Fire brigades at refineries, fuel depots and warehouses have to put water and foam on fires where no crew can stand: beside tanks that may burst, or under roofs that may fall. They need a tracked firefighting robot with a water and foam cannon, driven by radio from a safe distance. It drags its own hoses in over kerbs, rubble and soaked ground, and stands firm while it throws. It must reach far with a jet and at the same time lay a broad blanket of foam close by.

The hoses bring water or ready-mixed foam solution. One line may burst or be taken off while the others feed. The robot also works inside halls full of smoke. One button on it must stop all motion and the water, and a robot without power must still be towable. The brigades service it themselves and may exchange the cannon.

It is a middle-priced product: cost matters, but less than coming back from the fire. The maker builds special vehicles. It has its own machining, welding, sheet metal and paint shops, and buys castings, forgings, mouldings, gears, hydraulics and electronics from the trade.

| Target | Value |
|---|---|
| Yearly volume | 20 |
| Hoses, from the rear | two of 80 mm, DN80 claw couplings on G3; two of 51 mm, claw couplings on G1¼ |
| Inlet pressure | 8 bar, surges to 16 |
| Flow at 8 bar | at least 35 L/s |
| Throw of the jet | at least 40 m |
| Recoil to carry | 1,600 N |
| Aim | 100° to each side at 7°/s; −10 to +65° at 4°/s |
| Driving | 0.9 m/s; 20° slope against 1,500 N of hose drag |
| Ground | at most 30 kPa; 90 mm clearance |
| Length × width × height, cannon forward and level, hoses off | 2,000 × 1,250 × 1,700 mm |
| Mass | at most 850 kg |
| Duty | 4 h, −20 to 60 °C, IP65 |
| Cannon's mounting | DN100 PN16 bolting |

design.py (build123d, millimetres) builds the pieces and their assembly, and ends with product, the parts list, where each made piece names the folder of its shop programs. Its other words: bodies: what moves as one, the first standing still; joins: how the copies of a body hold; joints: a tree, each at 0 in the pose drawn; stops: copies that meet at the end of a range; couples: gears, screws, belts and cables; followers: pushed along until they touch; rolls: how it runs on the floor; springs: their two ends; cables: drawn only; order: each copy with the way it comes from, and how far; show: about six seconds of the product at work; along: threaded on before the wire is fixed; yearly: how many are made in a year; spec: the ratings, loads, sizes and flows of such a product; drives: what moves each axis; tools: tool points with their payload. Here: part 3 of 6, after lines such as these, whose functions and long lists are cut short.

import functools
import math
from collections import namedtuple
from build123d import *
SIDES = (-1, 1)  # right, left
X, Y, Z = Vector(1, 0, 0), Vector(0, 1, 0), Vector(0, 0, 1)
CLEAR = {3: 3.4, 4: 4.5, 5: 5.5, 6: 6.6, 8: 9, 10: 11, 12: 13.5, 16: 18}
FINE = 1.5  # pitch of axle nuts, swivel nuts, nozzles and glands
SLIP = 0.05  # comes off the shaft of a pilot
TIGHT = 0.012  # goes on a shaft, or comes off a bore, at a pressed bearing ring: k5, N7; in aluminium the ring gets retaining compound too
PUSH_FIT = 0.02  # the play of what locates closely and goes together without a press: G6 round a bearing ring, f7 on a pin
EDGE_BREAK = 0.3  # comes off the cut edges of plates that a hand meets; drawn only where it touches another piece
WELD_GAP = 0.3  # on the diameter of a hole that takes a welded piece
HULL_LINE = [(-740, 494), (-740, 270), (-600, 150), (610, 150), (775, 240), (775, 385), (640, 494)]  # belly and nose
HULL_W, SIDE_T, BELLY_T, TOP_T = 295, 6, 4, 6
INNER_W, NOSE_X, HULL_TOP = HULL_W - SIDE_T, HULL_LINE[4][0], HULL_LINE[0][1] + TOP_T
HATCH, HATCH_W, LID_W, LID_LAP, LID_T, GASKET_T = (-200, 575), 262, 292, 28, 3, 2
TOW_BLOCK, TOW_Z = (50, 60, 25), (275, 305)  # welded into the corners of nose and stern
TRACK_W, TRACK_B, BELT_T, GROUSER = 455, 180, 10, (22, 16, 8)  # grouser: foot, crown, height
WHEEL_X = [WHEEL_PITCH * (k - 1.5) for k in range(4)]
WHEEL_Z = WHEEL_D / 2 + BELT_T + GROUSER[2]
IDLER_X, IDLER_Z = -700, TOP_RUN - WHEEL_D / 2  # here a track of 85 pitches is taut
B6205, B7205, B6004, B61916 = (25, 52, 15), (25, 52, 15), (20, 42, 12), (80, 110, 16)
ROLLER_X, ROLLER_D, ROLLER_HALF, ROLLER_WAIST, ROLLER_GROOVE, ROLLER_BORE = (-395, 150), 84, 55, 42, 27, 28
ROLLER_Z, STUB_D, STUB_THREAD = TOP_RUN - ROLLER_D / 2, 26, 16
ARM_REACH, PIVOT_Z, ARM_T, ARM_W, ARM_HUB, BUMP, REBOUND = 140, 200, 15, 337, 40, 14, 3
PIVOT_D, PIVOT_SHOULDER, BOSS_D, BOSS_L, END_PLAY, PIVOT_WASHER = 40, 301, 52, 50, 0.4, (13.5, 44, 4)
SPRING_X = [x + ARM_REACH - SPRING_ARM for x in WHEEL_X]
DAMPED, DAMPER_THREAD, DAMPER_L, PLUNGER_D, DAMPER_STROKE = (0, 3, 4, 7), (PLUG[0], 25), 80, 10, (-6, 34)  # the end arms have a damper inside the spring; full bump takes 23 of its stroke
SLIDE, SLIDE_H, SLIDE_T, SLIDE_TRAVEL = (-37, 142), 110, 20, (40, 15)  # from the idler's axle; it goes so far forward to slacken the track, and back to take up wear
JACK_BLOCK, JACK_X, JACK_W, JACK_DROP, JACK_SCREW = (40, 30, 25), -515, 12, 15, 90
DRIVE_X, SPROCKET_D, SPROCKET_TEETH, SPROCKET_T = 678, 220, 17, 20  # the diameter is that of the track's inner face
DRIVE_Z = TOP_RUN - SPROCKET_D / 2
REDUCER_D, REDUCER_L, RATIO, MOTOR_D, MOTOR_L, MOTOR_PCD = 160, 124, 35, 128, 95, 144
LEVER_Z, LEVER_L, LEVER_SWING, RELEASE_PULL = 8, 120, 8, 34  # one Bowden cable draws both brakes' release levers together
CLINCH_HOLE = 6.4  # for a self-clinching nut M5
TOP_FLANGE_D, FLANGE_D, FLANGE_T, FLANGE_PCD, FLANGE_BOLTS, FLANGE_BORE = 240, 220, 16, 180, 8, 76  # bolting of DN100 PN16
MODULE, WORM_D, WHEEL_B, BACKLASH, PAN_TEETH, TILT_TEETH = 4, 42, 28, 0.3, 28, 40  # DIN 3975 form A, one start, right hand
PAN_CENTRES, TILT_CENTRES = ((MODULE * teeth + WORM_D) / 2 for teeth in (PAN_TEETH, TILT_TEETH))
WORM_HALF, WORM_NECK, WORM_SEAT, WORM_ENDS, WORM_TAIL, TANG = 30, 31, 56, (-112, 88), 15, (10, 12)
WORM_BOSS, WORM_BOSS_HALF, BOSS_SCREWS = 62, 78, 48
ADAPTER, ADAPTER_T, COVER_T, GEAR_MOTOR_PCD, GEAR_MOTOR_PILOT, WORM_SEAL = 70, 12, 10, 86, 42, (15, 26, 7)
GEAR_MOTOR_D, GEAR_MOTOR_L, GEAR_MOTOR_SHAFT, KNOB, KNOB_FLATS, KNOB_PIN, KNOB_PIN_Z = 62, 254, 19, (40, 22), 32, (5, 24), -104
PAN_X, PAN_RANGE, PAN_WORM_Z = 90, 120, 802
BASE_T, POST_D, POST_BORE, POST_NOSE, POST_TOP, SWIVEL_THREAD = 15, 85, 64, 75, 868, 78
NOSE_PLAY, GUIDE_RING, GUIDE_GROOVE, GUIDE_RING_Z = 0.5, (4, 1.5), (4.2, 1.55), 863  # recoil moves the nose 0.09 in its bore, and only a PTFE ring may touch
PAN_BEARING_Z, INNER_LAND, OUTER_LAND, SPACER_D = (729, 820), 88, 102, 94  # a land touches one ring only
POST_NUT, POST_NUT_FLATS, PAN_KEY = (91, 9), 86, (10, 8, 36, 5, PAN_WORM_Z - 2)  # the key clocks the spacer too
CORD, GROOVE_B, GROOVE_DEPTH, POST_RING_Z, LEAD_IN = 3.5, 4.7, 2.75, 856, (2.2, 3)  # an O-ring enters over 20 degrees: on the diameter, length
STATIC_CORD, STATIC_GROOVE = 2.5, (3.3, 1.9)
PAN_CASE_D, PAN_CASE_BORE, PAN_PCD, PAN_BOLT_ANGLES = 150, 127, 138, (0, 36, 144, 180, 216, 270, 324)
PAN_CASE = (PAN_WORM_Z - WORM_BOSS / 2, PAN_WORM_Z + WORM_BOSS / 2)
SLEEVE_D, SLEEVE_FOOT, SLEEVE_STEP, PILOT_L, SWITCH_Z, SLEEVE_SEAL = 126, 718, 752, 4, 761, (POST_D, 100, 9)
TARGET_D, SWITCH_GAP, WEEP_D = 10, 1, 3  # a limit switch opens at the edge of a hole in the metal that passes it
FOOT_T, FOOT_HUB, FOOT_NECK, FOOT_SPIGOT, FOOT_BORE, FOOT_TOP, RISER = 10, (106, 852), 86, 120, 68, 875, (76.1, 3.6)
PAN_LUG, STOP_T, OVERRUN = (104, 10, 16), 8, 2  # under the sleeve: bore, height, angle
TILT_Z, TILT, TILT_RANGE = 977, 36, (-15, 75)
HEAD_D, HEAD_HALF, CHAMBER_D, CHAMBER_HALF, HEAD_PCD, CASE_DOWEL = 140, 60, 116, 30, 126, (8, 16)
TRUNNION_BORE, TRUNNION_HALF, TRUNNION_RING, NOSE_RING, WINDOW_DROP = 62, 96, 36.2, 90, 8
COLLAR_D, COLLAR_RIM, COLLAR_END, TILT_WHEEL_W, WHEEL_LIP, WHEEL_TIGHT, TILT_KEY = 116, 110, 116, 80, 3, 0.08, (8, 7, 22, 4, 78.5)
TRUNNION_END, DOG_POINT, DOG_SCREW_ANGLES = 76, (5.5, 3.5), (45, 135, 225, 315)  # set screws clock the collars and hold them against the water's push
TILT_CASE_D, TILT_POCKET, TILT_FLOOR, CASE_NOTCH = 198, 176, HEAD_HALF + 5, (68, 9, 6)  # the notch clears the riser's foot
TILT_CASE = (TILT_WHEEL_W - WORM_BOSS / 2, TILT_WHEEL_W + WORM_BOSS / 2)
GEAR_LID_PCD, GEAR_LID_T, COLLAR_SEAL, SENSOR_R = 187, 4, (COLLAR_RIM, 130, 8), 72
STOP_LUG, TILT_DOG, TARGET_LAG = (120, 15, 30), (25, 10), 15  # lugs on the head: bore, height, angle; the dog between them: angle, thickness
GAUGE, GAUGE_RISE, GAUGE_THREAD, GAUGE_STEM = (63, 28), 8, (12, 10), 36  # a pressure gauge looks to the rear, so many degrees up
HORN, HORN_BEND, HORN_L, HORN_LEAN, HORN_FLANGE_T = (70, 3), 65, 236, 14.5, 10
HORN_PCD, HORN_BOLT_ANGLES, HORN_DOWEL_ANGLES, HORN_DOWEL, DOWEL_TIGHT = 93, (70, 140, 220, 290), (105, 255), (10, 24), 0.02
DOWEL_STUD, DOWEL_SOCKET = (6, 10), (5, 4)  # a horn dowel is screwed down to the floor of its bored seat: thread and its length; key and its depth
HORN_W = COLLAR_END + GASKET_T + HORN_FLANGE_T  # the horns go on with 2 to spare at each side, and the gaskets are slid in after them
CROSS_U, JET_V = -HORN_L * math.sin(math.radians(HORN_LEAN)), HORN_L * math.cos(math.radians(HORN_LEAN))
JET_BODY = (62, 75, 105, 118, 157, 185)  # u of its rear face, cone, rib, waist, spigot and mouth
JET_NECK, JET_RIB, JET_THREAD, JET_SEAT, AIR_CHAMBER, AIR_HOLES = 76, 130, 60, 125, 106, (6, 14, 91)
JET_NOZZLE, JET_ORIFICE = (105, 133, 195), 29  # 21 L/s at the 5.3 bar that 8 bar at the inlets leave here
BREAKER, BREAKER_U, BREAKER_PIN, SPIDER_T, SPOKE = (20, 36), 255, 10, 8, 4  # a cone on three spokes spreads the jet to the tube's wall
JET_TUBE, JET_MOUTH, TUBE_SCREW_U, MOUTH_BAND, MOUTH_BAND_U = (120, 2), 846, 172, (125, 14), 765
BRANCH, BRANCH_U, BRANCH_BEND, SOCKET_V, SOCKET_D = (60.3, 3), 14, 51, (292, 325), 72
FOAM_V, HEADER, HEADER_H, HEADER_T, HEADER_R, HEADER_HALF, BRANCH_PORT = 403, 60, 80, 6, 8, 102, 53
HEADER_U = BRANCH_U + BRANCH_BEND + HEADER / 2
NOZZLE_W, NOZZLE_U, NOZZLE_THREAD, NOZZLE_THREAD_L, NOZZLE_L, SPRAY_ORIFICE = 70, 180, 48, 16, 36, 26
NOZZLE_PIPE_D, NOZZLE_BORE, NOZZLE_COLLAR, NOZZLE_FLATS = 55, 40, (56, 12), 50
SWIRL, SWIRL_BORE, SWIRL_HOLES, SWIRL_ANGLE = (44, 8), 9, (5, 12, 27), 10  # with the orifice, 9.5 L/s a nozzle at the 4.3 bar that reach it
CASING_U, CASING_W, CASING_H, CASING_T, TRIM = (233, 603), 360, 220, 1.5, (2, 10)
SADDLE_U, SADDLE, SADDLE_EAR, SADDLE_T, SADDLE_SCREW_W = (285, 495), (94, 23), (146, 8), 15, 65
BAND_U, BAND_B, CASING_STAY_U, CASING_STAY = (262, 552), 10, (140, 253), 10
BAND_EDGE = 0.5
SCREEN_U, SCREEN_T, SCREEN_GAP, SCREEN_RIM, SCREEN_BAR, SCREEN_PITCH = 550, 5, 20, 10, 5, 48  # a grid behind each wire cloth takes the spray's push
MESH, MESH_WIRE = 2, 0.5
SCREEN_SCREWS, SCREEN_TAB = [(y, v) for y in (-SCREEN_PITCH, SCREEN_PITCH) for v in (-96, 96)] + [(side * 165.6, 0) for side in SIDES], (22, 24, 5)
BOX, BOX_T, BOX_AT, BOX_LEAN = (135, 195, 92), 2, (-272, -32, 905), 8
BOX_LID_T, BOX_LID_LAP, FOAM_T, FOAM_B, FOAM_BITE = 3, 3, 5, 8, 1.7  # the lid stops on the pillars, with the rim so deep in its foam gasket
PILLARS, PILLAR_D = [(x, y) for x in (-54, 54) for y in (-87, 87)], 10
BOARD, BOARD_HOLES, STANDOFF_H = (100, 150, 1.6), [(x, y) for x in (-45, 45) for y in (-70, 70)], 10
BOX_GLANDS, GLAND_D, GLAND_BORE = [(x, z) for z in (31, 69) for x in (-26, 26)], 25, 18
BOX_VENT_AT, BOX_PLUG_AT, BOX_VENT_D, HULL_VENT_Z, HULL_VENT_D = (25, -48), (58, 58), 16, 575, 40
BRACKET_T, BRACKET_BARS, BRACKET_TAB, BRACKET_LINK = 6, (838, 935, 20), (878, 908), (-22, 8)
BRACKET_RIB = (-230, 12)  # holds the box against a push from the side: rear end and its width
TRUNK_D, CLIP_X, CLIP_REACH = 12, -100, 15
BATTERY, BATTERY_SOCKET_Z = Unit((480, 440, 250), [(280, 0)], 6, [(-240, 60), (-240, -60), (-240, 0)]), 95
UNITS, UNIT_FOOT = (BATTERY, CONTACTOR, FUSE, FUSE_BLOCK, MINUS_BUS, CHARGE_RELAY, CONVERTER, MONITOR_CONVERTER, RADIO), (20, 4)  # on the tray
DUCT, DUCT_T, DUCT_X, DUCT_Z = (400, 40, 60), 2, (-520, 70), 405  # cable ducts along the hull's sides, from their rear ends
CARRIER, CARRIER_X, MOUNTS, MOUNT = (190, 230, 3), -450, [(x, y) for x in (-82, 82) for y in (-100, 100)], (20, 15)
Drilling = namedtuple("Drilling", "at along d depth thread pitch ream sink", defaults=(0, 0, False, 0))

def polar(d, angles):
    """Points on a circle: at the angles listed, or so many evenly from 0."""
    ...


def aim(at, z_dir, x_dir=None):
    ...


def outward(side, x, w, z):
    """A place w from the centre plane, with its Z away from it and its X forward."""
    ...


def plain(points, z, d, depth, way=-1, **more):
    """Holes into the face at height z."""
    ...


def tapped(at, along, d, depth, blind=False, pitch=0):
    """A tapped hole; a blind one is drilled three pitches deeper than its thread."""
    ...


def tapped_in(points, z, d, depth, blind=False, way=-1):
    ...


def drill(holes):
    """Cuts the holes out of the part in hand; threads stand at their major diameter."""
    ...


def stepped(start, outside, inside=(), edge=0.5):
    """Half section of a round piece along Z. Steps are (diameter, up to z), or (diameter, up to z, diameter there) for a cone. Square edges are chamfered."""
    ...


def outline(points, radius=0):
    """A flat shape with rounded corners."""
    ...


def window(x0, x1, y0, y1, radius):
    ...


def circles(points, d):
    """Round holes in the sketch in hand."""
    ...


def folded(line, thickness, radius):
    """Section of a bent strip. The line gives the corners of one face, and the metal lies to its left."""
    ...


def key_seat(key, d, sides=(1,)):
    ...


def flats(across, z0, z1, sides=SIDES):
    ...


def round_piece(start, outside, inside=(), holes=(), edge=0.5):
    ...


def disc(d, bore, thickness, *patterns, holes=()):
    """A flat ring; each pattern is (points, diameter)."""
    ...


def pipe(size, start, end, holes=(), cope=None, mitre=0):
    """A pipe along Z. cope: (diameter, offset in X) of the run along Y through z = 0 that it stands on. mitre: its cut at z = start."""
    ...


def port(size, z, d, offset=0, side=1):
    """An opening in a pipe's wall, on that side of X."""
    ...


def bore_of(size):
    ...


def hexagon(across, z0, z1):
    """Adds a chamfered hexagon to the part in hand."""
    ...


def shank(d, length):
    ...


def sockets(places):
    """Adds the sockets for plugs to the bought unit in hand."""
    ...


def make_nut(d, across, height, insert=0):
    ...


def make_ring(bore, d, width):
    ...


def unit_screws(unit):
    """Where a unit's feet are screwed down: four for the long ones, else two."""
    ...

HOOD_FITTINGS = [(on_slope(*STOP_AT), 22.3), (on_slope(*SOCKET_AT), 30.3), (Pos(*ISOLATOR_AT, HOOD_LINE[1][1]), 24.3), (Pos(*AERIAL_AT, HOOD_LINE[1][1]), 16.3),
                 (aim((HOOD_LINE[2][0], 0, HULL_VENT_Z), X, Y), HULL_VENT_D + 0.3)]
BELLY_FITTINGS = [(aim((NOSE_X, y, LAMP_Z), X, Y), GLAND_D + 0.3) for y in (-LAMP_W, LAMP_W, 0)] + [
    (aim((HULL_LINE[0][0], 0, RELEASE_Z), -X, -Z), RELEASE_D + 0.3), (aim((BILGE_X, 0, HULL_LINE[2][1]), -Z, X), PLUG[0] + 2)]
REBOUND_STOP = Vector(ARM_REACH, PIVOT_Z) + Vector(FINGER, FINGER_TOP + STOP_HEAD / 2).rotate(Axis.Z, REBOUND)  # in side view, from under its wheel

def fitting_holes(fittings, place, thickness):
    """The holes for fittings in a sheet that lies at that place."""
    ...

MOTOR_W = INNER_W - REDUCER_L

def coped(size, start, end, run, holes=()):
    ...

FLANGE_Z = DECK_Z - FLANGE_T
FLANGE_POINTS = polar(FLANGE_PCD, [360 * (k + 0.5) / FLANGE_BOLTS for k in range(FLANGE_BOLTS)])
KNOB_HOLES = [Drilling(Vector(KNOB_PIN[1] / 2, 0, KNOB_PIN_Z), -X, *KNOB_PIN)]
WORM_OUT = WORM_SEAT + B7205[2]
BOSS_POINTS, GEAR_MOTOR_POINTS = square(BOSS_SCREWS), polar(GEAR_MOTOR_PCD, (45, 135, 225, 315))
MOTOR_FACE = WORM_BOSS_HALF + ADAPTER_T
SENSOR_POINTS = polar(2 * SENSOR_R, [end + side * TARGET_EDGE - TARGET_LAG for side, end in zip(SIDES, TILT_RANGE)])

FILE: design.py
def worm_housing(place):
    """Bores one seat for both of the worm's bearings through the gear case in hand, and taps both ends."""
    add(place * round_piece(-WORM_BOSS_HALF, [(B7205[1] + 1, 0.5 - WORM_BOSS_HALF, B7205[1]), (B7205[1], WORM_BOSS_HALF - 0.5),
                                              (B7205[1], WORM_BOSS_HALF, B7205[1] + 1)], edge=0), mode=Mode.SUBTRACT)
    drill(boss_holes(place))


def boss_holes(place):
    frame = Plane(place)
    return [tapped(frame.from_local_coords((x, y, end * WORM_BOSS_HALF)), frame.z_dir * -end, 5, 12, True) for end in SIDES for x, y in BOSS_POINTS]


def case_outline(d, centres):
    """A gear case's round body with the worm's boss at Y = centres."""
    half = [(d / 2 - 12, 0), (WORM_BOSS_HALF, PAN_CENTRES - WORM_BOSS / 2), (WORM_BOSS_HALF, centres + WORM_BOSS / 2)]
    with BuildSketch() as shape:
        Circle(d / 2)
        add(outline(half + [(-x, y) for x, y in half[::-1]]))
        on_rim = [v for v in shape.vertices() if abs(Vector(v).length - d / 2) < 0.01 and abs(v.Y) > 0.01]
        fillet(on_rim, 10.5)
    return shape.sketch


ADAPTER_HOLES = plain(BOSS_POINTS, MOTOR_FACE, CLEAR[5], ADAPTER_T, sink=11.4) + tapped_in(polar(GEAR_MOTOR_PCD, (45, 135, 225, 315)), MOTOR_FACE, 5, ADAPTER_T)
COVER_HOLES = plain(BOSS_POINTS, WORM_BOSS_HALF + COVER_T, CLEAR[5], COVER_T)


def boss_plate(side, thickness, inside, holes):
    """A square plate on the end of a worm's boss, whose spigot holds the bearing."""
    with BuildPart() as plate:
        extrude(Pos(0, 0, WORM_BOSS_HALF) * window(-side / 2, side / 2, -side / 2, side / 2, 5), thickness)
        revolve(stepped(WORM_OUT + 0.1, [(B7205[1] - 1, WORM_OUT + 0.6, B7205[1] - SLIP), (B7205[1] - SLIP, WORM_BOSS_HALF)], edge=0), Axis.Z)
        revolve(stepped(WORM_OUT, inside, edge=0), Axis.Z, mode=Mode.SUBTRACT)
        drill(holes)
    return plate.part


def make_motor_adapter():
    return boss_plate(ADAPTER, ADAPTER_T, [(GEAR_MOTOR_PILOT, MOTOR_FACE)], ADAPTER_HOLES)


COVER_BORES = [(GEAR_MOTOR_PILOT, WORM_OUT + 3), (WORM_TAIL + 4, WORM_BOSS_HALF + COVER_T - WORM_SEAL[2]), (WORM_SEAL[1], WORM_BOSS_HALF + COVER_T)]


def make_worm_cover():
    return boss_plate(WORM_BOSS, COVER_T, COVER_BORES, COVER_HOLES)


def make_hand_knob():
    start = WORM_ENDS[0] - 8
    with BuildPart() as knob:
        revolve(stepped(start, [(KNOB[0], start + 10), (KNOB_PIN[1], start + KNOB[1] + 4)], [(WORM_TAIL, start + KNOB[1] + 4)], 1), Axis.Z)
        flats(KNOB_FLATS, start, start + 10)  # for a spanner, when the power is off
        drill(KNOB_HOLES)
    return knob.part


GEAR_MOTOR_PLUG = Pos(-12, 0, MOTOR_FACE + GEAR_MOTOR_L)


def make_gear_motor():
    end, bore = MOTOR_FACE + GEAR_MOTOR_L, GEAR_MOTOR_SHAFT + 0.1
    with BuildPart() as motor:
        revolve(stepped(MOTOR_FACE - 1.5, [(GEAR_MOTOR_PILOT - SLIP, MOTOR_FACE), (GEAR_MOTOR_D + 4, MOTOR_FACE + 95), (GEAR_MOTOR_D, end - 70), (GEAR_MOTOR_D + 10, end - 58),
                                           (GEAR_MOTOR_D + 6, end - 6), (GEAR_MOTOR_D + 10, end)], [(bore, MOTOR_FACE + 30), (0, end)], 1), Axis.Z)
        with BuildSketch(Plane.XY.offset(MOTOR_FACE)):
            RectangleRounded(ADAPTER, ADAPTER, 5)
            circles(GEAR_MOTOR_POINTS, CLEAR[5])
            circles([(0, 0)], bore)
        extrude(amount=8)
        sockets([GEAR_MOTOR_PLUG])
        extrude(Pos(0, 0, end) * window(8, 28, -3, 3, 2), 8)  # the turn knob that frees its brake
    return motor.part


def make_gear_motor_shaft():
    with BuildPart() as shaft:
        revolve(stepped(WORM_ENDS[1] - TANG[1] + 0.5, [(GEAR_MOTOR_SHAFT, MOTOR_FACE + 29.8)]), Axis.Z)
        flats(TANG[0] - SLIP, WORM_OUT, WORM_ENDS[1] + 0.5)
    return shaft.part


def make_limit_switch():
    return round_piece(0, [(8, 34), (6, 40)], edge=0.4)


# Pan swivel; along Z, heights above the floor

NUT_Z = PAN_BEARING_Z[1] + B61916[2]
NOSE_Z = NUT_Z + POST_NUT[1]
PAN_BOLTS = polar(PAN_PCD, PAN_BOLT_ANGLES)


def grooved(d, z, groove, to):
    """The steps of a diameter that has an O-ring's groove (width, depth) at z."""
    return [(d, z - groove[0] / 2), (d - 2 * groove[1] + 0.1, z + groove[0] / 2), (d, to)]


def make_base_flange():
    return disc(FLANGE_D, POST_D + WELD_GAP, BASE_T, (FLANGE_POINTS, CLEAR[16]), (PAN_BOLTS, 11))  # the pan bolts go in through the small holes


POST_GROOVES = [(POST_NOSE - 2 * GROOVE_DEPTH, POST_RING_Z, GROOVE_B), (POST_NOSE - 2 * GUIDE_GROOVE[1], GUIDE_RING_Z, GUIDE_GROOVE[0])]  # floor, height, width


def make_post():
    nose = POST_NOSE - NOSE_PLAY
    grooves = [step for floor, z, wide in POST_GROOVES for step in ((nose, z - wide / 2), (floor, z + wide / 2))]
    with BuildPart() as post:
        revolve(stepped(FLANGE_Z, [(POST_D, PAN_BEARING_Z[0]), (B61916[0], NUT_Z - 3), (SWIVEL_THREAD, NOSE_Z), *grooves, (nose, POST_TOP)],
                        [(FLANGE_BORE, FLANGE_Z + 15, POST_BORE), (POST_BORE, POST_TOP)]), Axis.Z)
        key_seat(PAN_KEY, B61916[0])
    return post.part


def make_guide_ring():
    (wide, thick), floor = GUIDE_RING, POST_GROOVES[1][0]
    with BuildPart() as ring:  # a strip, open at one place
        revolve(stepped(-wide / 2, [(floor + 2 * thick, wide / 2)], [(floor, wide / 2)], 0), Axis.Z, 357)
    return ring.part


def make_pan_stop():
    half = 180 - PAN_RANGE - OVERRUN - PAN_LUG[2] / 2
    with BuildPart() as stop:
        revolve(Rot(0, 0, -half) * stepped(0, [(SLEEVE_D, STOP_T)], [(POST_D, STOP_T)], 0), Axis.Z, 2 * half)
    return stop.part


SPACER_NOTCH = (PAN_KEY[0] + 0.2, 12, PAN_KEY[2] + 0.2, 9, PAN_KEY[4])
SPACER_TARGET = [Drilling(Vector(SPACER_D / 2, 0, SWITCH_Z), -X, TARGET_D, 8)]


def make_pan_spacer():
    top = PAN_WORM_Z - WHEEL_B / 2
    with BuildPart() as spacer:
        revolve(stepped(PAN_BEARING_Z[0] + B61916[2], [(INNER_LAND, SLEEVE_STEP - 2), (SPACER_D, top)], [(B61916[0] + 0.2, top)]), Axis.Z)
        key_seat(SPACER_NOTCH, SPACER_D)
        drill(SPACER_TARGET)
    return spacer.part


def make_post_nut():
    with BuildPart() as nut:  # set with thread lock
        revolve(stepped(NUT_Z, [(INNER_LAND, NUT_Z + 1.5), (POST_NUT[0], NOSE_Z)], [(SWIVEL_THREAD, NOSE_Z)]), Axis.Z)
        flats(POST_NUT_FLATS, NUT_Z, NOSE_Z)
    return nut.part


PAN_SWITCH_WAYS = [Vector(x, y) for x, y in polar(2, [side * (PAN_RANGE + math.degrees(math.asin(TARGET_D / SPACER_D))) for side in SIDES[::-1]])]
SLEEVE_HOLES = (plain(PAN_BOLTS, PAN_CASE[0], CLEAR[6], PAN_CASE[0] - SLEEVE_STEP)
                + [tapped(way * PAN_CASE_D / 2 + Z * SWITCH_Z, -way, 8, (PAN_CASE_D - B61916[1]) / 2 + 1, pitch=1) for way in PAN_SWITCH_WAYS])
LUG_GAP = (PAN_LUG[2] / 2 - 180, 180 - PAN_LUG[2] / 2)
FOOT_HOLES = tapped_in(PAN_BOLTS, PAN_CASE[1] + FOOT_T, 6, FOOT_T) + [  # what passes the O-ring weeps out above the bearing
    Drilling(Vector(x, y, NUT_Z + 3), -Vector(x, y).normalized(), WEEP_D, (PAN_CASE_D - SPACER_D) / 2 + 1) for x, y in polar(PAN_CASE_D, [243])]
# The foot slides over the upper bearing, which is on the post by then. The recoil turns with the outer ring, so the ring does not creep
FOOT_SEATS = [(B61916[1] + PUSH_FIT, PAN_BEARING_Z[1] + 2, NUT_Z), (POST_NOSE, NOSE_Z + 1.5 + LEAD_IN[1], POST_TOP + 2)]  # of bearing and seal: bore, from, to
PAN_CASE_HOLES = plain(PAN_BOLTS, WORM_BOSS / 2, CLEAR[6], WORM_BOSS)
PAN_NIPPLE = tapped(Y * (PAN_CENTRES + WORM_BOSS / 2), -Y, 6, (WORM_BOSS - B7205[1]) / 2 + 1)
PAN_WORM_IN_CASE = aim((0, PAN_CENTRES, 0), X, -Y)


def lug_gaps(gaps, bore, z0, z1):
    """Cuts a ring on the part in hand away between its lugs."""
    for first, last in gaps:
        revolve(Rot(0, 0, first) * stepped(z0, [(2 * bore, z1)], [(bore - 2, z1)], 0), Axis.Z, last - first, mode=Mode.SUBTRACT)


def make_pan_sleeve():
    top, (bore, high, _) = PAN_CASE[0] + PILOT_L, PAN_LUG
    with BuildPart() as sleeve:
        revolve(stepped(SLEEVE_FOOT - high, [(SLEEVE_D, SLEEVE_STEP), (PAN_CASE_D, PAN_CASE[0]), (PAN_CASE_BORE - 3 * SLIP, top)],
                        [(bore, SLEEVE_FOOT), (SLEEVE_SEAL[1], PAN_BEARING_Z[0] - 1), (OUTER_LAND, PAN_BEARING_Z[0]), (B61916[1] - TIGHT, top)]), Axis.Z)
        lug_gaps([LUG_GAP], bore, SLEEVE_FOOT - high, SLEEVE_FOOT)
        drill(SLEEVE_HOLES)
    return sleeve.part


def make_pan_case():
    with BuildPart() as case:
        extrude(case_outline(PAN_CASE_D, PAN_CENTRES), WORM_BOSS / 2, both=True)
        Cylinder(PAN_CASE_BORE / 2, WORM_BOSS, mode=Mode.SUBTRACT)
        worm_housing(PAN_WORM_IN_CASE)
        drill([*PAN_CASE_HOLES, PAN_NIPPLE])
    return case.part


def make_riser_foot():
    (bearing_d, start, _), (_, land, end) = FOOT_SEATS
    return round_piece(start, [(FOOT_SPIGOT, PAN_CASE[1] - PILOT_L), (PAN_CASE_BORE - SLIP, PAN_CASE[1]), (PAN_CASE_D, PAN_CASE[1] + FOOT_T), FOOT_HUB, (FOOT_NECK, FOOT_TOP)],
                       [(bearing_d, NUT_Z), (OUTER_LAND, NUT_Z + 1), (SPACER_D, land - LEAD_IN[1]), (POST_NOSE + LEAD_IN[0], land, POST_NOSE), (POST_NOSE, end), (FOOT_BORE, FOOT_TOP)], FOOT_HOLES)


RISER_PIPE = (RISER, 57, TILT_Z - FOOT_TOP, (HEAD_D, 0))


def make_riser():
    return coped(*RISER_PIPE)


# Tilt swivel; Z points to the robot's left, X forward and Y down

HEAD_POINTS, CASE_DOWELS, GEAR_LID_POINTS = polar(HEAD_PCD, 6), polar(HEAD_PCD, (30, 210)), polar(GEAR_LID_PCD, 6)
HEAD_PORT = [Drilling(Vector(0, HEAD_D / 2, 0), -Y, FOOT_BORE, 24)]
STOP_FACES = (-TILT_RANGE[1] - OVERRUN - TILT_DOG[0] / 2, -TILT_RANGE[0] + OVERRUN + TILT_DOG[0] / 2)
STOP_GAPS = [STOP_FACES, (STOP_FACES[1] + STOP_LUG[2], 360 + STOP_FACES[0] - STOP_LUG[2])]
HEAD_BEARING_W = HEAD_HALF - B61916[2]
HEAD_RELIEF_W = HEAD_BEARING_W - 2
HEAD_SEATS = [(B61916[1] - TIGHT, HEAD_BEARING_W, HEAD_HALF), (B61916[0] + 0.15, CHAMBER_HALF + LEAD_IN[1], HEAD_RELIEF_W - LEAD_IN[1])]  # of bearing and seal: bore, from, to
HEAD_HOLES = tapped_in(HEAD_POINTS, HEAD_HALF, 6, 13, True) + plain(CASE_DOWELS, HEAD_HALF, CASE_DOWEL[0] - DOWEL_TIGHT, 13, ream=True)
HEAD_WEEPS = [Drilling(Vector(0, HEAD_D / 2, side * (HEAD_RELIEF_W + 0.3)).rotate(Axis.Z, -25), -Y.rotate(Axis.Z, -25), WEEP_D, (HEAD_D - OUTER_LAND) / 2 + 2) for side in SIDES]
GAUGE_WAY = -X.rotate(Axis.Z, GAUGE_RISE)
GAUGE_PORT = [tapped(GAUGE_WAY * HEAD_D / 2, -GAUGE_WAY, GAUGE_THREAD[0], (HEAD_D - CHAMBER_D) / 2 + 1, pitch=FINE)]
HORN_POINTS, HORN_DOWELS = polar(HORN_PCD, HORN_BOLT_ANGLES), polar(HORN_PCD, HORN_DOWEL_ANGLES)
DOG_ANGLE, TRUNNION_TURN = -90 - HORN_LEAN, 90 + sum(TILT_RANGE) / 2  # the trunnion's window faces the riser in the middle of the range
DOG_SCREW_WAYS = [Vector(*p) for p in polar(2, DOG_SCREW_ANGLES)]
DOWEL_FLOOR = HORN_W - HORN_DOWEL[1]
DOWEL_SEATS = plain(HORN_DOWELS, COLLAR_END, HORN_DOWEL[0], COLLAR_END - DOWEL_FLOOR)
COLLAR_FACE_HOLES = tapped_in(HORN_POINTS, COLLAR_END, 8, 15, True) + tapped_in(HORN_DOWELS, DOWEL_FLOOR, DOWEL_STUD[0], DOWEL_STUD[1] + 2, True)
COLLAR_HOLES = [tapped(way * COLLAR_D / 2 + Z * TILT_WHEEL_W, -way, 8, (COLLAR_D - TRUNNION_END) / 2 + 1) for way in DOG_SCREW_WAYS]
TRUNNION_HOLES = [Drilling(Vector(x, y) * TRUNNION_END / 2 + Z * side * TILT_WHEEL_W, Vector(-x, -y), *DOG_POINT)
                  for side in SIDES for x, y in polar(2, [angle + DOG_ANGLE - TRUNNION_TURN for angle in DOG_SCREW_ANGLES])]
TILT_CASE_HOLES = (plain(HEAD_POINTS, TILT_FLOOR, CLEAR[6], TILT_FLOOR - HEAD_HALF, sink=13.6) + plain(CASE_DOWELS, TILT_FLOOR, CASE_DOWEL[0] + 2 * SLIP, TILT_FLOOR - HEAD_HALF, ream=True)
                   + tapped_in(GEAR_LID_POINTS, TILT_CASE[1], 4, 9.5, True))
TILT_NIPPLE = tapped(Vector(0, -TILT_CASE_D / 2, TILT_WHEEL_W), Y, 6, (TILT_CASE_D - TILT_POCKET) / 2 + 1)
GEAR_LID = (TILT_CASE[1] - COLLAR_SEAL[2], TILT_CASE[1] + GEAR_LID_T)
GEAR_LID_RING = TILT_CASE[1] - COLLAR_SEAL[2] / 2
GEAR_LID_HOLES = ([tapped((x, -y, GEAR_LID[1]), -Z, 8, GEAR_LID[1] - GEAR_LID[0], pitch=1) for x, y in SENSOR_POINTS]
                  + plain(GEAR_LID_POINTS, GEAR_LID[1], CLEAR[4], GEAR_LID_T, sink=9.1))
TILT_WORM_IN_CASE = aim((0, TILT_CENTRES, TILT_WHEEL_W), -X, -Y)


def make_tilt_head():
    (bearing_d, _, _), (seal_d, near, far) = HEAD_SEATS
    bore, high, _ = STOP_LUG
    mouth = seal_d + LEAD_IN[0]
    right = [(bearing_d, -HEAD_BEARING_W), (OUTER_LAND, -HEAD_RELIEF_W), (mouth, -far, seal_d), (seal_d, -near), (seal_d, -CHAMBER_HALF, mouth)]
    left = [(mouth, near, seal_d), (seal_d, far), (seal_d, HEAD_RELIEF_W, mouth), (OUTER_LAND, HEAD_BEARING_W), (bearing_d, HEAD_HALF)]
    with BuildPart() as head:
        revolve(stepped(-HEAD_HALF - high, [(HEAD_D, HEAD_HALF)], [(bore, -HEAD_HALF), *right, (CHAMBER_D, CHAMBER_HALF), *left]), Axis.Z)
        lug_gaps(STOP_GAPS, bore, -HEAD_HALF - high, -HEAD_HALF)
        drill(HEAD_PORT + HEAD_HOLES + HEAD_WEEPS + GAUGE_PORT)
    return head.part


def make_gauge_stem():
    d, length = GAUGE_THREAD
    with BuildPart() as stem:
        revolve(stepped(-length, shank(d, length), edge=0), Axis.Z)
        hexagon(19, 0, GAUGE_STEM)
        drill(plain([(0, 0)], GAUGE_STEM, d, length + 2) + plain([(0, 0)], GAUGE_STEM, 4, GAUGE_STEM + length))
    return stem.part


def make_gauge():
    (d, length), (dial, deep), neck = GAUGE_THREAD, GAUGE, 12
    with BuildPart() as gauge:
        revolve(stepped(-length, [*shank(d, length), (d, neck), (dial - 6, neck + 3, dial), (dial, neck + deep - 6), (dial + 5, neck + deep)], [(0, neck + deep - 2), (dial - 4, neck + deep)], 1), Axis.Z)
        hexagon(14, 0, neck)
    return gauge.part


def make_tilt_dog():
    angle, thickness = TILT_DOG
    with BuildPart() as dog:
        revolve(Rot(0, 0, -angle / 2) * stepped(0, [(HEAD_D, thickness)], [(COLLAR_D, thickness)], 0), Axis.Z, angle)
    return dog.part


def make_trunnion():
    d, nose, seat, groove = B61916[0], TRUNNION_END - 0.1, HEAD_HALF - 0.5, (GROOVE_B, GROOVE_DEPTH)
    with BuildPart() as trunnion:
        revolve(stepped(-TRUNNION_HALF, [*grooved(nose, -NOSE_RING, STATIC_GROOVE, -seat), *grooved(d, -TRUNNION_RING, groove, 0)[:2], *grooved(d, TRUNNION_RING, groove, seat),
                                         *grooved(nose, NOSE_RING, STATIC_GROOVE, TRUNNION_HALF)], [(TRUNNION_BORE, TRUNNION_HALF)], 0.3), Axis.Z)
        flats(2 * WINDOW_DROP, 1 - CHAMBER_HALF, CHAMBER_HALF - 1, [1])  # the water comes in here
        drill(TRUNNION_HOLES)
    return trunnion.part


def collar(d, key=None):
    """It caps the trunnion's end. Its bore is relieved at the set screws, so that the O-ring passes their holes untouched."""
    (wider, long), relief = LEAD_IN, (TILT_WHEEL_W - 4.5, TILT_WHEEL_W + 4.5)
    mouth = TRUNNION_END + wider
    with BuildPart() as ring:
        revolve(stepped(HEAD_HALF, [(INNER_LAND, TILT_WHEEL_W - WHEEL_B / 2), (d, TILT_WHEEL_W + WHEEL_B / 2 - WHEEL_LIP), (COLLAR_RIM, COLLAR_END)],
                        [(mouth, HEAD_HALF + long, TRUNNION_END), (TRUNNION_END, relief[0]), (mouth, relief[1]), (mouth, relief[1] + long, TRUNNION_END),
                         (TRUNNION_END, TRUNNION_HALF + 0.5), (TRUNNION_BORE, COLLAR_END)]), Axis.Z)
        if key:
            key_seat(key, COLLAR_D, SIDES)
        drill(DOWEL_SEATS)
        drill(COLLAR_FACE_HOLES + COLLAR_HOLES)
    return ring.part


def make_drive_collar():
    return collar(COLLAR_D + WHEEL_TIGHT, TILT_KEY)


def make_stop_collar():
    return collar(COLLAR_D)

def make_tilt_case():
    (back, front), (long, high, deep), foot = TILT_CASE, CASE_NOTCH, TILT_CENTRES + WORM_BOSS / 2
    with BuildPart() as case:
        extrude(Pos(0, 0, back) * case_outline(TILT_CASE_D, TILT_CENTRES), front - back)
        revolve(stepped(back, [(HEAD_D + 0.1, HEAD_HALF), (B61916[1] + 1, TILT_FLOOR), (TILT_POCKET, front - 1), (TILT_POCKET, front, TILT_POCKET + 2)], edge=0), Axis.Z, mode=Mode.SUBTRACT)
        extrude(Pos(0, 0, back) * window(-long / 2, long / 2, foot - high, foot + high, 8), deep, mode=Mode.SUBTRACT)
        worm_housing(TILT_WORM_IN_CASE)
        drill([*TILT_CASE_HOLES, TILT_NIPPLE])
    return case.part


def make_gear_lid():
    return round_piece(GEAR_LID[0], [*grooved(TILT_POCKET - 0.1, GEAR_LID_RING, STATIC_GROOVE, TILT_CASE[1]), (TILT_CASE_D, GEAR_LID[1])],
                       [(COLLAR_SEAL[1], TILT_CASE[1]), (COLLAR_RIM + 1, GEAR_LID[1])], GEAR_LID_HOLES, 0.3)


# Horns and barrels

HORN_FLANGE_HOLES = plain(HORN_POINTS, HORN_FLANGE_T, CLEAR[8], HORN_FLANGE_T) + plain(HORN_DOWELS, HORN_FLANGE_T, HORN_DOWEL[0], HORN_FLANGE_T, ream=True)
HORN_PORT = [port(HORN, 0, 63)]
OUTLET_PORT = [port(HORN, BRANCH_U - CROSS_U, BRANCH_PORT)]
OUTLET_PIPE = (HORN, 13, JET_BODY[0] - CROSS_U, (HORN[0], 0))
BRANCH_PIPE = (BRANCH, 17, SOCKET_V[0] + 10 - JET_V, (HORN[0], 0))
TUBE_SCREW_WAYS = [Vector(x, y) for x, y in polar(2, (45, 135, 225, 315))]
JET_BODY_HOLES = (plain(polar(AIR_HOLES[2], AIR_HOLES[0]), JET_SEAT, AIR_HOLES[1], JET_SEAT - JET_BODY[1] + 1)
                  + [tapped(way * bore_of(JET_TUBE) / 2 + Z * TUBE_SCREW_U, -way, 5, 6) for way in TUBE_SCREW_WAYS])
JET_TUBE_HOLES = [Drilling(way * JET_TUBE[0] / 2 + Z * TUBE_SCREW_U, -way, CLEAR[5], 2 * JET_TUBE[1]) for way in TUBE_SCREW_WAYS]
HEADER_PORTS = [Drilling(Vector(-HEADER / 2, 0, 0), X, BRANCH_PORT, HEADER_T)] + [Drilling(Vector(HEADER / 2, 0, side * NOZZLE_W), -X, NOZZLE_BORE + 1, HEADER_T) for side in SIDES]
CASING_FLOOR = FOAM_V - CASING_H / 2
SADDLE_HOLES = [Drilling(Vector(side * SADDLE_SCREW_W, CASING_FLOOR - JET_V, SADDLE_T / 2), -Y, CLEAR[5], SADDLE_EAR[1]) for side in SIDES]
CASING_HOLES = [Drilling(Vector(side * SADDLE_SCREW_W, -CASING_H / 2, u), Y, CLINCH_HOLE, CASING_T) for u in SADDLE_U for side in SIDES]
ROOF_HOLES = [Drilling(Vector(side * NOZZLE_W, CASING_H / 2, CASING_STAY_U[1]), -Y, CLEAR[6], 2 * CASING_T) for side in SIDES]
STAY_TOP = CASING_H / 2 - CASING_T - 0.1
STAY_HOLES = [tapped((CASING_STAY_U[1], STAY_TOP, CASING_STAY / 2), -Y, 5, CASING_STAY + 3)]
TAB_RISE = CASING_H / 2 - CASING_T - SCREEN_SCREWS[1][1]
TAB_HOLES = tapped_in([(0, 0)], SCREEN_TAB[2], 5, SCREEN_TAB[2])
SWIRL_WAYS = [(Vector(x, y) * SWIRL_HOLES[2] / 2, Vector(-y, x) * math.sin(math.radians(SWIRL_ANGLE)) + Z * math.cos(math.radians(SWIRL_ANGLE))) for x, y in polar(2, SWIRL_HOLES[0])]
SWIRL_DRILLINGS = [Drilling(at - way * 0.5, way, SWIRL_HOLES[1], SWIRL[1] + 2) for at, way in SWIRL_WAYS]
NOZZLE_SEAT = NOZZLE_U - NOZZLE_THREAD_L - SWIRL[1]


def make_horn_flange():
    return round_piece(0, [(COLLAR_RIM, HORN_FLANGE_T)], [(TRUNNION_BORE, HORN_FLANGE_T)], HORN_FLANGE_HOLES, 0)


def make_horn_seal():
    return disc(COLLAR_RIM, TRUNNION_BORE, GASKET_T, (HORN_POINTS, CLEAR[8]), (HORN_DOWELS, CLEAR[10]))


def make_horn_leg():
    return pipe(HORN, HORN_BEND, HORN_L - HORN_BEND)


def make_horn_bridge():
    return pipe(HORN, -HORN_W, HORN_W, HORN_PORT)


def make_outlet_pipe():
    return coped(*OUTLET_PIPE, OUTLET_PORT)


def make_jet_body():
    rear, cone, rib, waist, spigot, mouth = JET_BODY
    return round_piece(rear, [(JET_NECK, cone), (JET_NECK, rib, JET_RIB - 16), (JET_RIB, waist), (JET_TUBE[0], spigot), (bore_of(JET_TUBE) - 0.5, mouth)],
                       [(JET_THREAD, JET_SEAT), (AIR_CHAMBER, mouth)], JET_BODY_HOLES, 1)


def make_jet_nozzle():
    rear, rim, tip = JET_NOZZLE
    with BuildPart() as nozzle:
        revolve(stepped(rear, [(JET_THREAD, JET_SEAT - 3), (JET_THREAD - 3, JET_SEAT), (JET_THREAD + 10, rim), (JET_THREAD - 2, tip, JET_ORIFICE + 8)],
                        [(JET_THREAD - 10, tip - 20, JET_ORIFICE), (JET_ORIFICE, tip)]), Axis.Z)
        flats(JET_THREAD + 5, JET_SEAT, rim)
    return nozzle.part


def make_jet_tube():
    return pipe(JET_TUBE, JET_BODY[4], JET_MOUTH, JET_TUBE_HOLES)


def make_mouth_band():
    return round_piece(0, [MOUTH_BAND], [(JET_TUBE[0] + WELD_GAP, MOUTH_BAND[1])])


def make_jet_breaker():
    return round_piece(-BREAKER[1], [(1, 0, BREAKER[0]), (BREAKER_PIN, SPIDER_T + 4)])


def make_breaker_spider():
    reach = (bore_of(JET_TUBE) - WELD_GAP) / 2
    with BuildPart() as spider:
        with BuildSketch():
            with PolarLocations(reach / 2, 3, 90):
                Rectangle(reach, SPOKE)
            Circle(reach, mode=Mode.INTERSECT)
            Circle(BREAKER[0] / 2)
            circles([(0, 0)], BREAKER_PIN + WELD_GAP)
        extrude(amount=SPIDER_T)
    return spider.part


def make_branch_pipe():
    return coped(*BRANCH_PIPE)


def make_branch_socket():
    top = FOAM_V - BRANCH_BEND
    return round_piece(SOCKET_V[0], [(SOCKET_D, SOCKET_V[1]), (SOCKET_D - 6, SOCKET_V[1] + 10, BRANCH[0]), (BRANCH[0], top)], [(BRANCH[0] + WELD_GAP, SOCKET_V[0] + 10), (BRANCH_PORT, top)], edge=1)


def make_header():
    with BuildPart() as header:
        with BuildSketch():
            RectangleRounded(HEADER, HEADER_H, HEADER_R)
            RectangleRounded(HEADER - 2 * HEADER_T, HEADER_H - 2 * HEADER_T, HEADER_R - HEADER_T, mode=Mode.SUBTRACT)
        extrude(amount=HEADER_HALF, both=True)
        drill(HEADER_PORTS)
    return header.part


def make_header_cap():
    with BuildPart() as cap:
        with BuildSketch():
            RectangleRounded(HEADER - 2, HEADER_H - 2, HEADER_R - 1)
        extrude(amount=HEADER_T)
    return cap.part


def make_nozzle_pipe():
    return round_piece(HEADER_U + HEADER / 2, [(NOZZLE_PIPE_D, NOZZLE_U)], [(NOZZLE_BORE + 1, NOZZLE_SEAT), (SWIRL[0] + 0.2, NOZZLE_SEAT + 4), (NOZZLE_THREAD, NOZZLE_U)])


def make_swirl_insert():
    return round_piece(0, [SWIRL], [(SWIRL_BORE, SWIRL[1])], SWIRL_DRILLINGS, 0.3)


def make_spray_nozzle():
    with BuildPart() as nozzle:
        revolve(stepped(-NOZZLE_THREAD_L, [(SWIRL[0], 3 - NOZZLE_THREAD_L), (NOZZLE_THREAD, -3), (NOZZLE_THREAD - 3, 0), NOZZLE_COLLAR, (NOZZLE_THREAD, NOZZLE_L, SPRAY_ORIFICE + 6)],
                        [(NOZZLE_BORE, 6), (NOZZLE_BORE, NOZZLE_L - 10, SPRAY_ORIFICE), (SPRAY_ORIFICE, NOZZLE_L)]), Axis.Z)
        flats(NOZZLE_FLATS, 0, NOZZLE_COLLAR[1])
    return nozzle.part


def make_saddle():
    top = CASING_FLOOR - JET_V
    with BuildPart() as saddle:
        with BuildSketch():
            for wide, high in (SADDLE, SADDLE_EAR):
                add(window(-wide / 2, wide / 2, top - high, top, 2))
            circles([(0, 0)], JET_TUBE[0])
        extrude(amount=SADDLE_T)
        drill(SADDLE_HOLES)
    return saddle.part


def oval(inset):
    """The foam casing's section, so far inside its outer face."""
    with BuildSketch() as shape:
        SlotOverall(CASING_W - 2 * inset, CASING_H - 2 * inset)
    return shape.sketch


def oval_shell(inset, start, end, holes=()):
    with BuildPart() as shell:
        with BuildSketch(Plane.XY.offset(start)):
            add(oval(inset))
            add(oval(inset + CASING_T), mode=Mode.SUBTRACT)
        extrude(amount=end - start)
        if holes:
            drill(holes)
    return shell.part


def make_foam_casing():
    return oval_shell(0, *CASING_U, CASING_HOLES + ROOF_HOLES)


def make_casing_band():
    with BuildPart() as band:  # strip with rolled edges
        add(oval_shell(-CASING_T - 0.1, 0, BAND_B))
        fillet(band.edges().filter_by(Axis.Z, reverse=True), BAND_EDGE)
    return band.part


def make_casing_stay():
    (rear, screw), bar, top = CASING_STAY_U, CASING_STAY, STAY_TOP - 3  # it passes under the edge trim
    with BuildPart() as stay:
        with BuildSketch():
            add(folded([(screw + 7, top), (rear - bar / 2, top), (rear - bar / 2, NOZZLE_PIPE_D / 2)], bar, 15))
            add(window(screw - 7, screw + 7, top - bar, STAY_TOP, 0))
        extrude(amount=bar)
        drill(STAY_HOLES)
    return stay.part


def make_edge_trim():
    wall, lap = TRIM
    with BuildPart() as trim:
        for inset, top, mode in ((-wall, lap, Mode.ADD), (0, lap, Mode.SUBTRACT), (CASING_T, lap, Mode.ADD), (-wall, 0, Mode.ADD), (CASING_T + wall, lap, Mode.SUBTRACT)):
            extrude(Pos(0, 0, -2 * wall) * oval(inset), top + 2 * wall, mode=mode)
    return trim.part


def make_screen_tab():
    wide, high, thickness = SCREEN_TAB
    with BuildPart() as tab:
        extrude(window(-wide / 2, wide / 2, TAB_RISE - high, TAB_RISE, 2), thickness)
        drill(TAB_HOLES)
    return tab.part


def make_foam_screen():
    with BuildPart() as screen:
        with BuildSketch():
            add(oval(CASING_T + 1))
            add(oval(CASING_T + 1 + SCREEN_RIM), mode=Mode.SUBTRACT)
            Rectangle(CASING_W, SCREEN_BAR)
            with GridLocations(SCREEN_PITCH, 0, 7, 1):
                Rectangle(SCREEN_BAR, CASING_H)
            with Locations(*SCREEN_SCREWS):
                Circle(8)
            add(oval(CASING_T + 1), mode=Mode.INTERSECT)
            circles(SCREEN_SCREWS, CLEAR[5])
        extrude(amount=SCREEN_T)
    return screen.part


def make_foam_mesh():
    """Woven wire cloth; only the wires that run one way are drawn"""
    pitch, reach, straight = MESH + MESH_WIRE, CASING_H / 2 - CASING_T - 1 - SCREEN_RIM - 5, (CASING_W - CASING_H) / 2
    count = int((straight + reach) / pitch) - 1
    gaps = [(k * pitch, math.sqrt(reach ** 2 - max(abs(k) * pitch - straight, 0) ** 2)) for k in range(-count, count + 1)]
    with BuildPart() as mesh:
        with BuildSketch():
            add(oval(CASING_T + 1))
            add([window(y - MESH / 2, y + MESH / 2, -half, half, 0) for y, half in gaps], mode=Mode.SUBTRACT)
            circles(SCREEN_SCREWS, CLEAR[5])
        extrude(amount=2 * MESH_WIRE)
    return mesh.part


def make_screen_spacer():
    return make_ring(5.3, 10, SCREEN_GAP)


# Control boxes: the base lies on z = 0, the glands point to -Y

BOX_LINE = [(-BOX[0] / 2, BOX[2]), (-BOX[0] / 2, 0), (BOX[0] / 2, 0), (BOX[0] / 2, BOX[2])]
BOX_BEND, STANDOFF_HOLE = 2.5, 4.2
BOX_SHELL_AT = aim((0, BOX[1] / 2 - BOX_T, 0), -Y, X)
MONITOR_BOX = Pos(*BOX_AT) * Rot(0, BOX_LEAN, 0) * Rot(90, 0, 0)
BOX_LID_Z = BOX[2] + FOAM_T - FOAM_BITE
PILLAR_L = BOX_LID_Z - BOX_T
BOX_PLUG = aim((-BOX[0] / 2, *BOX_PLUG_AT), -X)
BOX_SEAT = Location((BOX_AT[0], BOX_AT[2], 0), (0, 0, -BOX_LEAN))
BRACKET_SCREWS = [tuple((BOX_SEAT * Pos(x, y)).position)[:2] for x, y in PILLARS]
CLIP_HOLES = tapped_in([(CLIP_X, BRACKET_BARS[0] + BRACKET_BARS[2] / 2)], BRACKET_T, 5, BRACKET_T)
PILLAR_HOLES = tapped_in([(0, 0)], PILLAR_L, 5, 12, True) + tapped_in([(0, 0)], 0, 5, 12, True, 1)


def make_box_shell():
    with BuildPart() as shell:
        extrude(folded(BOX_LINE, BOX_T, BOX_BEND), BOX[1] - 2 * BOX_T)
        drill(fitting_holes([(Pos(x, y, BOX_T), d) for points, d in ((PILLARS, CLEAR[5]), (BOARD_HOLES, STANDOFF_HOLE)) for x, y in points] + [(BOX_PLUG, BOX_VENT_D + 0.3)], BOX_SHELL_AT, BOX_T))
    return shell.part


def box_end(glands):
    with BuildPart() as end:
        with BuildSketch() as shape:
            add(outline(BOX_LINE))
            fillet(shape.vertices().group_by(Axis.Y)[0], BOX_BEND + BOX_T)
            if glands:
                circles(glands, GLAND_D + 0.3)
        extrude(amount=BOX_T)
    return end.part


def make_box_end():
    return box_end([])


def make_gland_plate():
    return box_end(BOX_GLANDS)


def lid_outline(inset=0):
    long, wide = (size / 2 + BOX_LID_LAP - inset for size in BOX[:2])
    return window(-long, long, -wide, wide, 3)


def make_box_lid():
    with BuildPart() as lid:
        with BuildSketch():
            add(lid_outline())
            circles(PILLARS, CLEAR[5])
            circles([BOX_VENT_AT], BOX_VENT_D + 0.3)
        extrude(amount=BOX_LID_T)
    return lid.part


def make_box_gasket():
    with BuildPart() as gasket:  # closed-cell EPDM
        with BuildSketch():
            add(lid_outline())
            add(lid_outline(FOAM_B), mode=Mode.SUBTRACT)
        extrude(amount=FOAM_T)
    return gasket.part


def make_box_pillar():
    return round_piece(0, [(PILLAR_D, PILLAR_L)], holes=PILLAR_HOLES)


def make_board():
    with BuildPart() as board:
        with BuildSketch():
            Rectangle(*BOARD[:2])
            circles(BOARD_HOLES, 3.2)
        extrude(amount=BOARD[2])
    return board.part


def make_board_part(size):
    with BuildPart() as part:
        Box(*size, align=(Align.CENTER, Align.CENTER, Align.MIN))
    return part.part


def make_standoff():
    return round_piece(0, [(STANDOFF_HOLE, STANDOFF_H)], [(3, STANDOFF_H)], edge=0)


def make_box_bracket():
    (low, high, bar), (rear, front) = BRACKET_BARS, BRACKET_LINK
    at_riser = PAN_X - math.sqrt((RISER[0] / 2) ** 2 - (BOX_AT[1] + BRACKET_T - EDGE_BREAK) ** 2)
    with BuildPart() as bracket:
        with BuildSketch():
            add(window(BOX_AT[0], front, low, high, 6))
            add(window(rear, at_riser, *BRACKET_TAB, 0))
            add(BOX_SEAT * window(-BOX[0] / 2, BOX[0] / 2, -BOX[1] / 2, BOX[1] / 2, 5))
            add(window(BOX_AT[0] + BOX[0] * 0.7, rear, low + bar, high - bar, 6), mode=Mode.SUBTRACT)
            add(BOX_SEAT * window(-BOX[0] / 4, BOX[0] / 4, -BOX[1] / 3, BOX[1] / 3, 10), mode=Mode.SUBTRACT)
            circles(BRACKET_SCREWS, CLEAR[5] + 0.5)
        extrude(amount=BRACKET_T)
        chamfer(bracket.edges().filter_by(Axis.Y).group_by(Axis.X)[-1].sort_by(Axis.Z)[0], EDGE_BREAK)
        drill(CLIP_HOLES)
    return bracket.part


def make_bracket_rib():
    (rear, tip), side, front = BRACKET_RIB, BOX_AT[1] + BRACKET_T, PAN_X - RISER[0] / 2 + 7
    with BuildPart() as rib:
        with BuildSketch():
            add(outline([(rear, side), (front, side), (front, -side), (front - 30, -side), (rear, side + tip)]))
            circles([(PAN_X, 0)], RISER[0])
        extrude(amount=BRACKET_T)
    return rib.part


def make_box_carrier():
    with BuildPart() as carrier:
        with BuildSketch():
            RectangleRounded(*CARRIER[:2], 8)
            circles(PILLARS + MOUNTS, CLEAR[5])
        extrude(amount=CARRIER[2])
    return carrier.part


# Bought electrics

def make_rubber_mount():
    return round_piece(-8, [*shank(5, 8), MOUNT], [(0, MOUNT[1] - 8), (5, MOUNT[1])], edge=0)


def socket_places(unit):
    """The battery's sockets look to the rear, the others up."""
    return [aim((x, y, BATTERY_SOCKET_Z), -X) if unit is BATTERY else Pos(x, y, unit.size[2]) for x, y in unit.sockets]


def make_unit(unit, fins=0):
    """A housed unit with a foot along each side."""
    long, wide, high = unit.size
    with BuildPart() as housing:
        with BuildSketch():
            RectangleRounded(long, wide + 2 * UNIT_FOOT[0] + 4, 4)
            circles(unit_screws(unit), CLEAR[unit.screw])
        extrude(amount=UNIT_FOOT[1])
        extrude(window(-long / 2, long / 2, -wide / 2, wide / 2, 6), high)
        if fins:
            with Locations((0, 0, high)):
                with GridLocations(0, wide / (fins + 1), 1, fins):
                    Box(long - 40, wide / (2 * fins + 2), 16, mode=Mode.SUBTRACT)
        sockets(socket_places(unit))
    return housing.part


def make_cable_duct():
    long, wide, high = DUCT
    with BuildPart() as duct:  # with its lid on
        with BuildSketch():
            Rectangle(wide, high)
            Rectangle(wide - 2 * DUCT_T, high - 2 * DUCT_T, mode=Mode.SUBTRACT)
        extrude(amount=long)
    return duct.part


def make_panel_nut(d):
    return make_nut(d, d + 6, 5 if d < HULL_VENT_D else 7)


def make_gland():
    with BuildPart() as gland:
        revolve(stepped(-10, [(GLAND_D, 4), (GLAND_D + 3, 16), (GLAND_D + 3, 22, GLAND_BORE + 4)], edge=0), Axis.Z)
        hexagon(GLAND_D + 5, 0, 4)
        Cylinder(GLAND_BORE / 2, 60, mode=Mode.SUBTRACT)
    return gland.part


def make_fitting(d, stem, *steps):
    """A round unit that sits in one hole of a panel, whose face is z = 0."""
    return round_piece(-stem, [(d, 0), *steps], edge=0.8)


def make_loom_plug():
    """An angled plug on its socket; the cable leaves along X."""
    with BuildPart() as plug:
        revolve(stepped(4, [(32, 20), (26, 48)], [(22, 16), (0, 48)], 1), Axis.Z)
        add(aim((0, 0, 35), X) * round_piece(0, [(20, 30)]))
    return plug.part


def make_stop_body():
    return round_piece(-40, [(22, 0), (29.5, 11)], [(0, 4.8), (18.2, 11)])


def make_stop_head():
    with BuildPart() as head:
        revolve(stepped(9.8, [(18, 20), (40, 39)], edge=0), Axis.Z)
        fillet(head.edges().group_by(Axis.Z)[-1], 9)
    return head.part


def make_isolator_body():
    return round_piece(-45, [(24, 0), (40, 12)], [(0, -8), (14.2, 12)])


def make_isolator_key():
    with BuildPart() as key:
        revolve(stepped(-7.9, [(14, 34)]), Axis.Z)
        extrude(Plane.XZ * outline([(-9, 28), (9, 28), (34, 52), (34, 62), (-9, 62)], 3), 4, both=True)
    return key.part


# Places; right comes before left

FLIP = Rot(180, 0, 0)


def up(z):
    return Pos(0, 0, z)


def each(frames, *places):
    return [frame * place for frame in frames for place in places]


def spots(points, z, turn=Rot(0, 0, 0)):
    return [Pos(x, y, z) * turn for x, y in points]


def on(frames, points, z, turn=Rot(0, 0, 0)):
    return each(frames, *spots(points, z, turn))


STATIONS = [(side, x) for side in SIDES for x in WHEEL_X]
PIVOTS = [outward(side, x + ARM_REACH, 0, PIVOT_Z) for side, x in STATIONS]
WHEELS = [outward(side, x, TRACK_W, WHEEL_Z) for side, x in STATIONS] + [outward(side, IDLER_X, TRACK_W, IDLER_Z) for side in SIDES]
SPRINGS = [Pos(x, side * ARM_W, PIVOT_Z) for side in SIDES for x in SPRING_X]
ROLLERS = [outward(side, x, TRACK_W, ROLLER_Z) for side in SIDES for x in ROLLER_X]
IDLERS = [outward(side, IDLER_X, HULL_W + SLIDE_T, IDLER_Z) for side in SIDES]
JACKS = [aim((JACK_X, side * (HULL_W + JACK_W), IDLER_Z - JACK_DROP), X, Z * -side) for side in SIDES]
REBOUND_STOPS = [outward(side, x + REBOUND_STOP.X, 0, REBOUND_STOP.Y) for side, x in STATIONS]
DAMPERS = [SPRINGS[k] for k in DAMPED]
UNDAMPED = [k for k in range(len(SPRINGS)) if k not in DAMPED]
TOWS = [aim((x, side * (INNER_W - TOW_BLOCK[1] / 2), z), X * x, Z) for x, z in zip((NOSE_X, HULL_LINE[0][0]), TOW_Z) for side in SIDES]
DRIVES = [outward(side, DRIVE_X, 0, DRIVE_Z) for side in SIDES]
BRAKES = each(DRIVES, up(MOTOR_W - MOTOR_L) * FLIP)
LEVERS = [brake * up(LEVER_Z) * Rot(0, 0, 90 - 90 * side) for brake, side in zip(BRAKES, SIDES)]
BUSH_W, COVER_Z = PIVOT_SHOULDER + END_PLAY / 2, HULL_TOP + GASKET_T
STOP_BUTTON, CHARGE_SOCKET, ISOLATOR, AERIAL, HULL_VENT = (place for place, _ in HOOD_FITTINGS)
*NOSE, RELEASE, BILGE = (place for place, _ in BELLY_FITTINGS)
